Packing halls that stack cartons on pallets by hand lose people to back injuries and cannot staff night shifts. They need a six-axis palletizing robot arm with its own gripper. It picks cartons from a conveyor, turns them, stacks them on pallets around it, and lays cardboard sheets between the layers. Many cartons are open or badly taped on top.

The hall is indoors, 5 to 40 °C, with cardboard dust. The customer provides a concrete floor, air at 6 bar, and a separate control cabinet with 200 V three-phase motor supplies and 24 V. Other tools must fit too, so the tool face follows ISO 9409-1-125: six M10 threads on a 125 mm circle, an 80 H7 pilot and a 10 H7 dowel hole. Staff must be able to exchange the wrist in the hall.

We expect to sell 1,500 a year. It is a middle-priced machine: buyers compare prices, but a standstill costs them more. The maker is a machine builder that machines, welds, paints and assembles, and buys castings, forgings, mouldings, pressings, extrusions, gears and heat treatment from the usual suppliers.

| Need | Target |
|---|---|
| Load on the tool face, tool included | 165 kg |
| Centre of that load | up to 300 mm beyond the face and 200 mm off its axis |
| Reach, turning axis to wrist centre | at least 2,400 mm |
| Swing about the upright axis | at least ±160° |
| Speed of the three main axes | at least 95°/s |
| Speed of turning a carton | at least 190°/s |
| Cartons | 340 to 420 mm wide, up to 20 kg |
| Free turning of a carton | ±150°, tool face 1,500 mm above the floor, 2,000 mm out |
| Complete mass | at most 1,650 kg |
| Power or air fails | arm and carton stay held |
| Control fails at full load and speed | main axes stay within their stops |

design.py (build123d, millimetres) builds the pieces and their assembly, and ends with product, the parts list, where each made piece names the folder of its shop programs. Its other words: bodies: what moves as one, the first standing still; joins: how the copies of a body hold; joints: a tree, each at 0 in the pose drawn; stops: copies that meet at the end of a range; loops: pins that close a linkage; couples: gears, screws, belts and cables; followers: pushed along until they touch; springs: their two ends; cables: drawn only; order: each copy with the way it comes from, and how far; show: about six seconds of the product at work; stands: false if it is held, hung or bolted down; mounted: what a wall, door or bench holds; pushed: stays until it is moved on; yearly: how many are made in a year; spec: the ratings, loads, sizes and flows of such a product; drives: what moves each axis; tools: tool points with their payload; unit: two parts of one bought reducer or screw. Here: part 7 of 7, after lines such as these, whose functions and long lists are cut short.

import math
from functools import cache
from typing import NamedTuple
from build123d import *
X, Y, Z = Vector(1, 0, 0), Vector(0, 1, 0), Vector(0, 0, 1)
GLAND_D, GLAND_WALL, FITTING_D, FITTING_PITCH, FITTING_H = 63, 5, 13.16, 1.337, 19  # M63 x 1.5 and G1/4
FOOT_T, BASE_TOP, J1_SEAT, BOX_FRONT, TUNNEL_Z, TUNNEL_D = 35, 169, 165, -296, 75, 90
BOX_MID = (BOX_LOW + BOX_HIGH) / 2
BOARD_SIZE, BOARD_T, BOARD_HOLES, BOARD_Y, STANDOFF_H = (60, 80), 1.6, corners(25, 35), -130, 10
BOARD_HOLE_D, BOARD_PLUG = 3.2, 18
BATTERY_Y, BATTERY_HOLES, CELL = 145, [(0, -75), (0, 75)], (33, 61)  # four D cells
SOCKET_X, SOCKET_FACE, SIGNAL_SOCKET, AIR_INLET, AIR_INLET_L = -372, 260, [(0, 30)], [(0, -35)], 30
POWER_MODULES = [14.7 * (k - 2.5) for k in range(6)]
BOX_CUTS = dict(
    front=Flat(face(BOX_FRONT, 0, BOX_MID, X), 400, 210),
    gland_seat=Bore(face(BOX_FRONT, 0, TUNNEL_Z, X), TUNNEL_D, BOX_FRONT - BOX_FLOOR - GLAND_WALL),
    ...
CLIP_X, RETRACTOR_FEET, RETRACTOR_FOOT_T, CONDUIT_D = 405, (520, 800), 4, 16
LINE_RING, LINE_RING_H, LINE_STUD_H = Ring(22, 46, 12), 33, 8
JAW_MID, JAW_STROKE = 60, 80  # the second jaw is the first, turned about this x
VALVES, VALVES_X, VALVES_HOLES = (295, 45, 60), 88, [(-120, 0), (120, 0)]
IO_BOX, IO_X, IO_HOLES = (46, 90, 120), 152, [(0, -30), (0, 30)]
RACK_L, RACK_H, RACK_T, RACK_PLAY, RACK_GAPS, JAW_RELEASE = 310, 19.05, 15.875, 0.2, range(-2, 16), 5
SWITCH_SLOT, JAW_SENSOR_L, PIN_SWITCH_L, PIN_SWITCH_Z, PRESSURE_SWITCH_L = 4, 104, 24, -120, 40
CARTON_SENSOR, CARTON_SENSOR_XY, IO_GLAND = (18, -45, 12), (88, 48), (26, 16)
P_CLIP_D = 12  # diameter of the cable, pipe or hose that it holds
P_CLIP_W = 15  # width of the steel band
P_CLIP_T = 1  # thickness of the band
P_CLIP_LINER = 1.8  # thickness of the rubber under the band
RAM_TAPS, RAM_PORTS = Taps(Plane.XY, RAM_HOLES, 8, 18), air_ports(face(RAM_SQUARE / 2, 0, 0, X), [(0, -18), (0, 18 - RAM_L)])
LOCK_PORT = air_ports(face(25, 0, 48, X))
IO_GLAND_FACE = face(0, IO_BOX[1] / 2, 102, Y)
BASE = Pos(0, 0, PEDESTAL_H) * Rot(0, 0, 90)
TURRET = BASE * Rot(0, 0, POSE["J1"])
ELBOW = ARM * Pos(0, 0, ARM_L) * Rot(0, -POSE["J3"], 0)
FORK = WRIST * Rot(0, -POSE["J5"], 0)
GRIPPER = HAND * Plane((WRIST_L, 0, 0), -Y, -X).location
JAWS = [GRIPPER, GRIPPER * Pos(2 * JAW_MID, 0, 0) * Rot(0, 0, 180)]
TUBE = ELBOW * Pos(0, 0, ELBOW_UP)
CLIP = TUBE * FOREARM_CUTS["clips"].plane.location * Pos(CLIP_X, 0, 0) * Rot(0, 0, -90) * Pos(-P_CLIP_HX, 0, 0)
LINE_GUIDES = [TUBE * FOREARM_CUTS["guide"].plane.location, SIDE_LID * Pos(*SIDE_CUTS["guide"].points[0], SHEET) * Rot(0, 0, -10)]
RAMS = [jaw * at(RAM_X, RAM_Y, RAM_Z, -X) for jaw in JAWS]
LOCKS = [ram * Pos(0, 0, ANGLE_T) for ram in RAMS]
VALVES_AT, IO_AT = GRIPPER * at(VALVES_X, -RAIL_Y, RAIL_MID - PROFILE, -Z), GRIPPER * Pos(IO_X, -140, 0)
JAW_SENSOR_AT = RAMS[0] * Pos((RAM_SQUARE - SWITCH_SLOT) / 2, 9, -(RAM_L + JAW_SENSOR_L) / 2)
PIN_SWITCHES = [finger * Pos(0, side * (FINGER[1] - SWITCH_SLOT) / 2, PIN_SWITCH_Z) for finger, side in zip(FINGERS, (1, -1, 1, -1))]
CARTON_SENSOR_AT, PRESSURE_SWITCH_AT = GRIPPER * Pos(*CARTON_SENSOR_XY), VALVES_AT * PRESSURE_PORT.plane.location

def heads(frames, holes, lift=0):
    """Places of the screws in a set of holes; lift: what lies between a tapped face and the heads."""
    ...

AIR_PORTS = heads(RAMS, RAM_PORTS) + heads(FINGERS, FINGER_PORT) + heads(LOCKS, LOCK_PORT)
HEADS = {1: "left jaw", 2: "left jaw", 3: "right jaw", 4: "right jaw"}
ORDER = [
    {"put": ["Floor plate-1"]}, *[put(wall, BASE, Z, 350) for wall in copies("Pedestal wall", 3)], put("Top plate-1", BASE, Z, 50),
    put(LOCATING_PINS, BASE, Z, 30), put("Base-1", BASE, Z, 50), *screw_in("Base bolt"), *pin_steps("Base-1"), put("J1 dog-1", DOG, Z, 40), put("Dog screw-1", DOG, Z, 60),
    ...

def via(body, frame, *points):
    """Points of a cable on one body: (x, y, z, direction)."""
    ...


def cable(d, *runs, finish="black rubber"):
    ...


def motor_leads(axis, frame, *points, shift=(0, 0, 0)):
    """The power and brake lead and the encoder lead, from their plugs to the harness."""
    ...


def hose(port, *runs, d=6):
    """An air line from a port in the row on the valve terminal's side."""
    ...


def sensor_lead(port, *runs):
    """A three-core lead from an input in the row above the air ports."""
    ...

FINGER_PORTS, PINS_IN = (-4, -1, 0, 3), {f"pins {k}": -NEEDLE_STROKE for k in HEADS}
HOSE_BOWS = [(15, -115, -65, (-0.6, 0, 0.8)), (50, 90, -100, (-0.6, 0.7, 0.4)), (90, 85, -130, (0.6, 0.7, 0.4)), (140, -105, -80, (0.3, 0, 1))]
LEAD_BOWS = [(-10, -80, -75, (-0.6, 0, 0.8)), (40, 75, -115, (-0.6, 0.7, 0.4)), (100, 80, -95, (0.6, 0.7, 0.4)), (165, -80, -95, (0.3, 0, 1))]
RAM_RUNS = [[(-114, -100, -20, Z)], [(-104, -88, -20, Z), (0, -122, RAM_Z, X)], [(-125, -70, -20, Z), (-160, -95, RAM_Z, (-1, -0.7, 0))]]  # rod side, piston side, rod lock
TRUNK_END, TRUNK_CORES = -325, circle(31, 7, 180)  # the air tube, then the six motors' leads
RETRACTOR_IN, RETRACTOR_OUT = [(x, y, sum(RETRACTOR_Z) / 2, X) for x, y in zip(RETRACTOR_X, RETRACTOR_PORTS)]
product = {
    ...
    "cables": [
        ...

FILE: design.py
        *[cable(11, via("base", BASE, (SOCKET_X, SOCKET_FACE - 10, BOX_MID + module, -Y), (SOCKET_X, 75, TUNNEL_Z + module, -Y), (TRUNK_END, u, TUNNEL_Z + v, X)))
          for module, (u, v) in zip(POWER_MODULES, TRUNK_CORES[1:])],
        cable(12, via("base", heads(BASE, BOX_CUTS["socket"])[0], (0, 0, -14, -Z)), via("base", BASE, (SOCKET_X, -55, 92, (0, 1, -0.2)), (TRUNK_END, 3, TUNNEL_Z, X))),
        cable(10, via("base", heads(BASE, BOX_CUTS["air"])[0], (0, 0, -AIR_INLET_L, -Z)), via("base", BASE, (SOCKET_X, -65, 63, Y), (TRUNK_END, TRUNK_CORES[0][0], TUNNEL_Z, X)), finish="grey plastic"),
        cable(4, via("base", BASE, (-335, BATTERY_Y - 35, 150, -Y), (-345, -60, 140, -Y), (-322, BOARD_Y + BOARD_PLUG, BOX_MID + BOARD_PLUG, X))),
        cable(5, via("base", BASE, (-322, BOARD_Y + BOARD_PLUG, BOX_MID - BOARD_PLUG, -X), (-365, -60, 78, Y), (TRUNK_END, -7, TUNNEL_Z, X))),
        *motor_leads("J1", TURRET, (92, -15, 492, (-0.3, -1, 0.2)), (68, -100, 505, (-0.2, -1, 0)), shift=(0, 0, 14)),
        *motor_leads("J2", TURRET, (445, 40, 510, (0, -1, -0.6)), (350, -105, 435, (-1, -0.5, -0.2)), (190, -150, 420, (-1, -0.3, 0)), (62, -230, 425, (-0.6, -1, -0.2)), shift=(10, 0, -14)),
        *motor_leads("J3", ELBOW, (165, -70, -115, (0.7, -1, 0.4)), (225, -172, 10, (0, -0.3, 1)), (218, -176, 185, Z), shift=(14, 0, -8)),
        *motor_leads("J4", ELBOW, (150, -178, 200, (1, 0, 0.3)), shift=(0, -10, 7)),
        *motor_leads("J5", ELBOW, (122, -90, 184, (0.1, -1, 0)), (150, -178, 186, (1, -0.5, 0.3)), shift=(4, -7, -10)),
        *motor_leads("J6", ELBOW, (120, -28, 40, (0.5, -0.1, -1)), (150, -22, -20, (0.6, 0, -1)), (215, -85, -45, (0.5, -1, 0.3)), (250, -175, 60, Z), (246, -176, 185, Z), shift=(16, 12, 4)),
        cable(12, via("elbow", ELBOW, (230, -188, 222, X), (300, -150, 160, (1, 1.2, -0.7))), via("elbow", CLIP, *[(0, end * P_CLIP_W / 2, P_CLIP_D / 2 + P_CLIP_LINER + P_CLIP_T, Y) for end in (-1, 1)]),
              via("elbow", TUBE, RETRACTOR_IN), finish="grey plastic"),
        cable(CONDUIT_D, via("elbow", TUBE, RETRACTOR_OUT), *[via(body, guide, (0, 0, LINE_RING_H, X)) for body, guide in zip(("elbow", "fork"), LINE_GUIDES)],
              via("fork", FORK, (110, -174, -12, (0.2, 0, -1))), via("hand", IO_AT * IO_GLAND_FACE.location, (0, 0, IO_GLAND[1], -Z)), finish="grey plastic"),
        cable(3, via("hand", JAW_SENSOR_AT, (SWITCH_SLOT / 2, 0, 6, X)), via("hand", GRIPPER, (45, -150, 38, X)), via("hand", IO_AT, (-IO_BOX[0] / 2, -10, 35, X))),
        cable(4, via("hand", CARTON_SENSOR_AT, (0, 0, CARTON_SENSOR[2], Z), (18, -18, 36, (1, -1, 0))), via("hand", IO_AT, (0, IO_BOX[1] / 2, 35, -Y))),
        sensor_lead(-5, via("hand", GRIPPER, (-22, -145, -122, Y), (-33, -126, -137, (-0.6, 0, -0.8))), via("hand", PRESSURE_SWITCH_AT, (0, 0, PRESSURE_SWITCH_L, -Z))),
        *[sensor_lead(port, via("hand", GRIPPER, bow), via(jaw, switch, (14, 0, 14 - PIN_SWITCH_Z, -X), (0, 0, -PIN_SWITCH_Z, -Z), (0, 0, PIN_SWITCH_L, -Z)))
          for jaw, switch, port, bow in zip(HEADS.values(), PIN_SWITCHES, FINGER_PORTS, LEAD_BOWS)],
        cable(6, via("hand", IO_AT, (IO_BOX[0] / 2, -15, 40, X), (55, -15, -40, -Z)), via("hand", VALVES_AT, (135, -VALVES[1] / 2, 30, Y))),
        hose(4, via("hand", IO_AT, (50, 25, -20, Z), (IO_BOX[0] / 2, 10, 60, -X)), d=10),
        *[hose(port, via("hand", jaw, *run), via("hand", fitting, (0, 0, FITTING_H, -Z)))
          for jaw, ram, lock, ports in zip(JAWS, RAMS, LOCKS, ((-3, -2, -5), (2, 1, 5)))
          for port, run, fitting in zip(ports, RAM_RUNS, heads(ram, RAM_PORTS) + heads(lock, LOCK_PORT))],
        *[hose(port, via("hand", GRIPPER, bow), via(jaw, AIR_PORTS[k + 3], (25, 0, FITTING_H + 22, -X), (0, 0, FITTING_H, -Z))) for (k, jaw), port, bow in zip(HEADS.items(), FINGER_PORTS, HOSE_BOWS)]],
    "order": ORDER,
    "show": [{"move": {"J1": -15, "J2": 35, "J3": 20, "J4": -41, "J5": 9, "J6": -6.5, "left jaw": JAW_STROKE, **PINS_IN}, "seconds": 1.2},
             {"move": {"J2": 70, "J3": 35, "J5": 29}, "seconds": 0.9},
             {"move": {"left jaw": 0}, "seconds": 0.5},
             {"move": {"J2": 25, "J3": 20, "J5": -1}, "seconds": 0.9},
             {"move": {"J1": 85, "J6": 83.5}, "seconds": 1.5},
             {"move": {"J2": 60, "J3": 20, "J5": 34}, "seconds": 0.8},
             {"move": {"left jaw": JAW_RELEASE}, "seconds": 0.3},
             {"move": {"J2": 45, "J5": 19}, "seconds": 0.5}],
    "stands": False,
    "mounted": ["Floor plate-1"],
    # 1,170 kg for the robot; 250 for the pedestal and 50 for the gripper are estimates
    "spec": {"grams": 1470000, "volts": 200, "mates": [["Tool flange-1", "PCD 125"]]}}
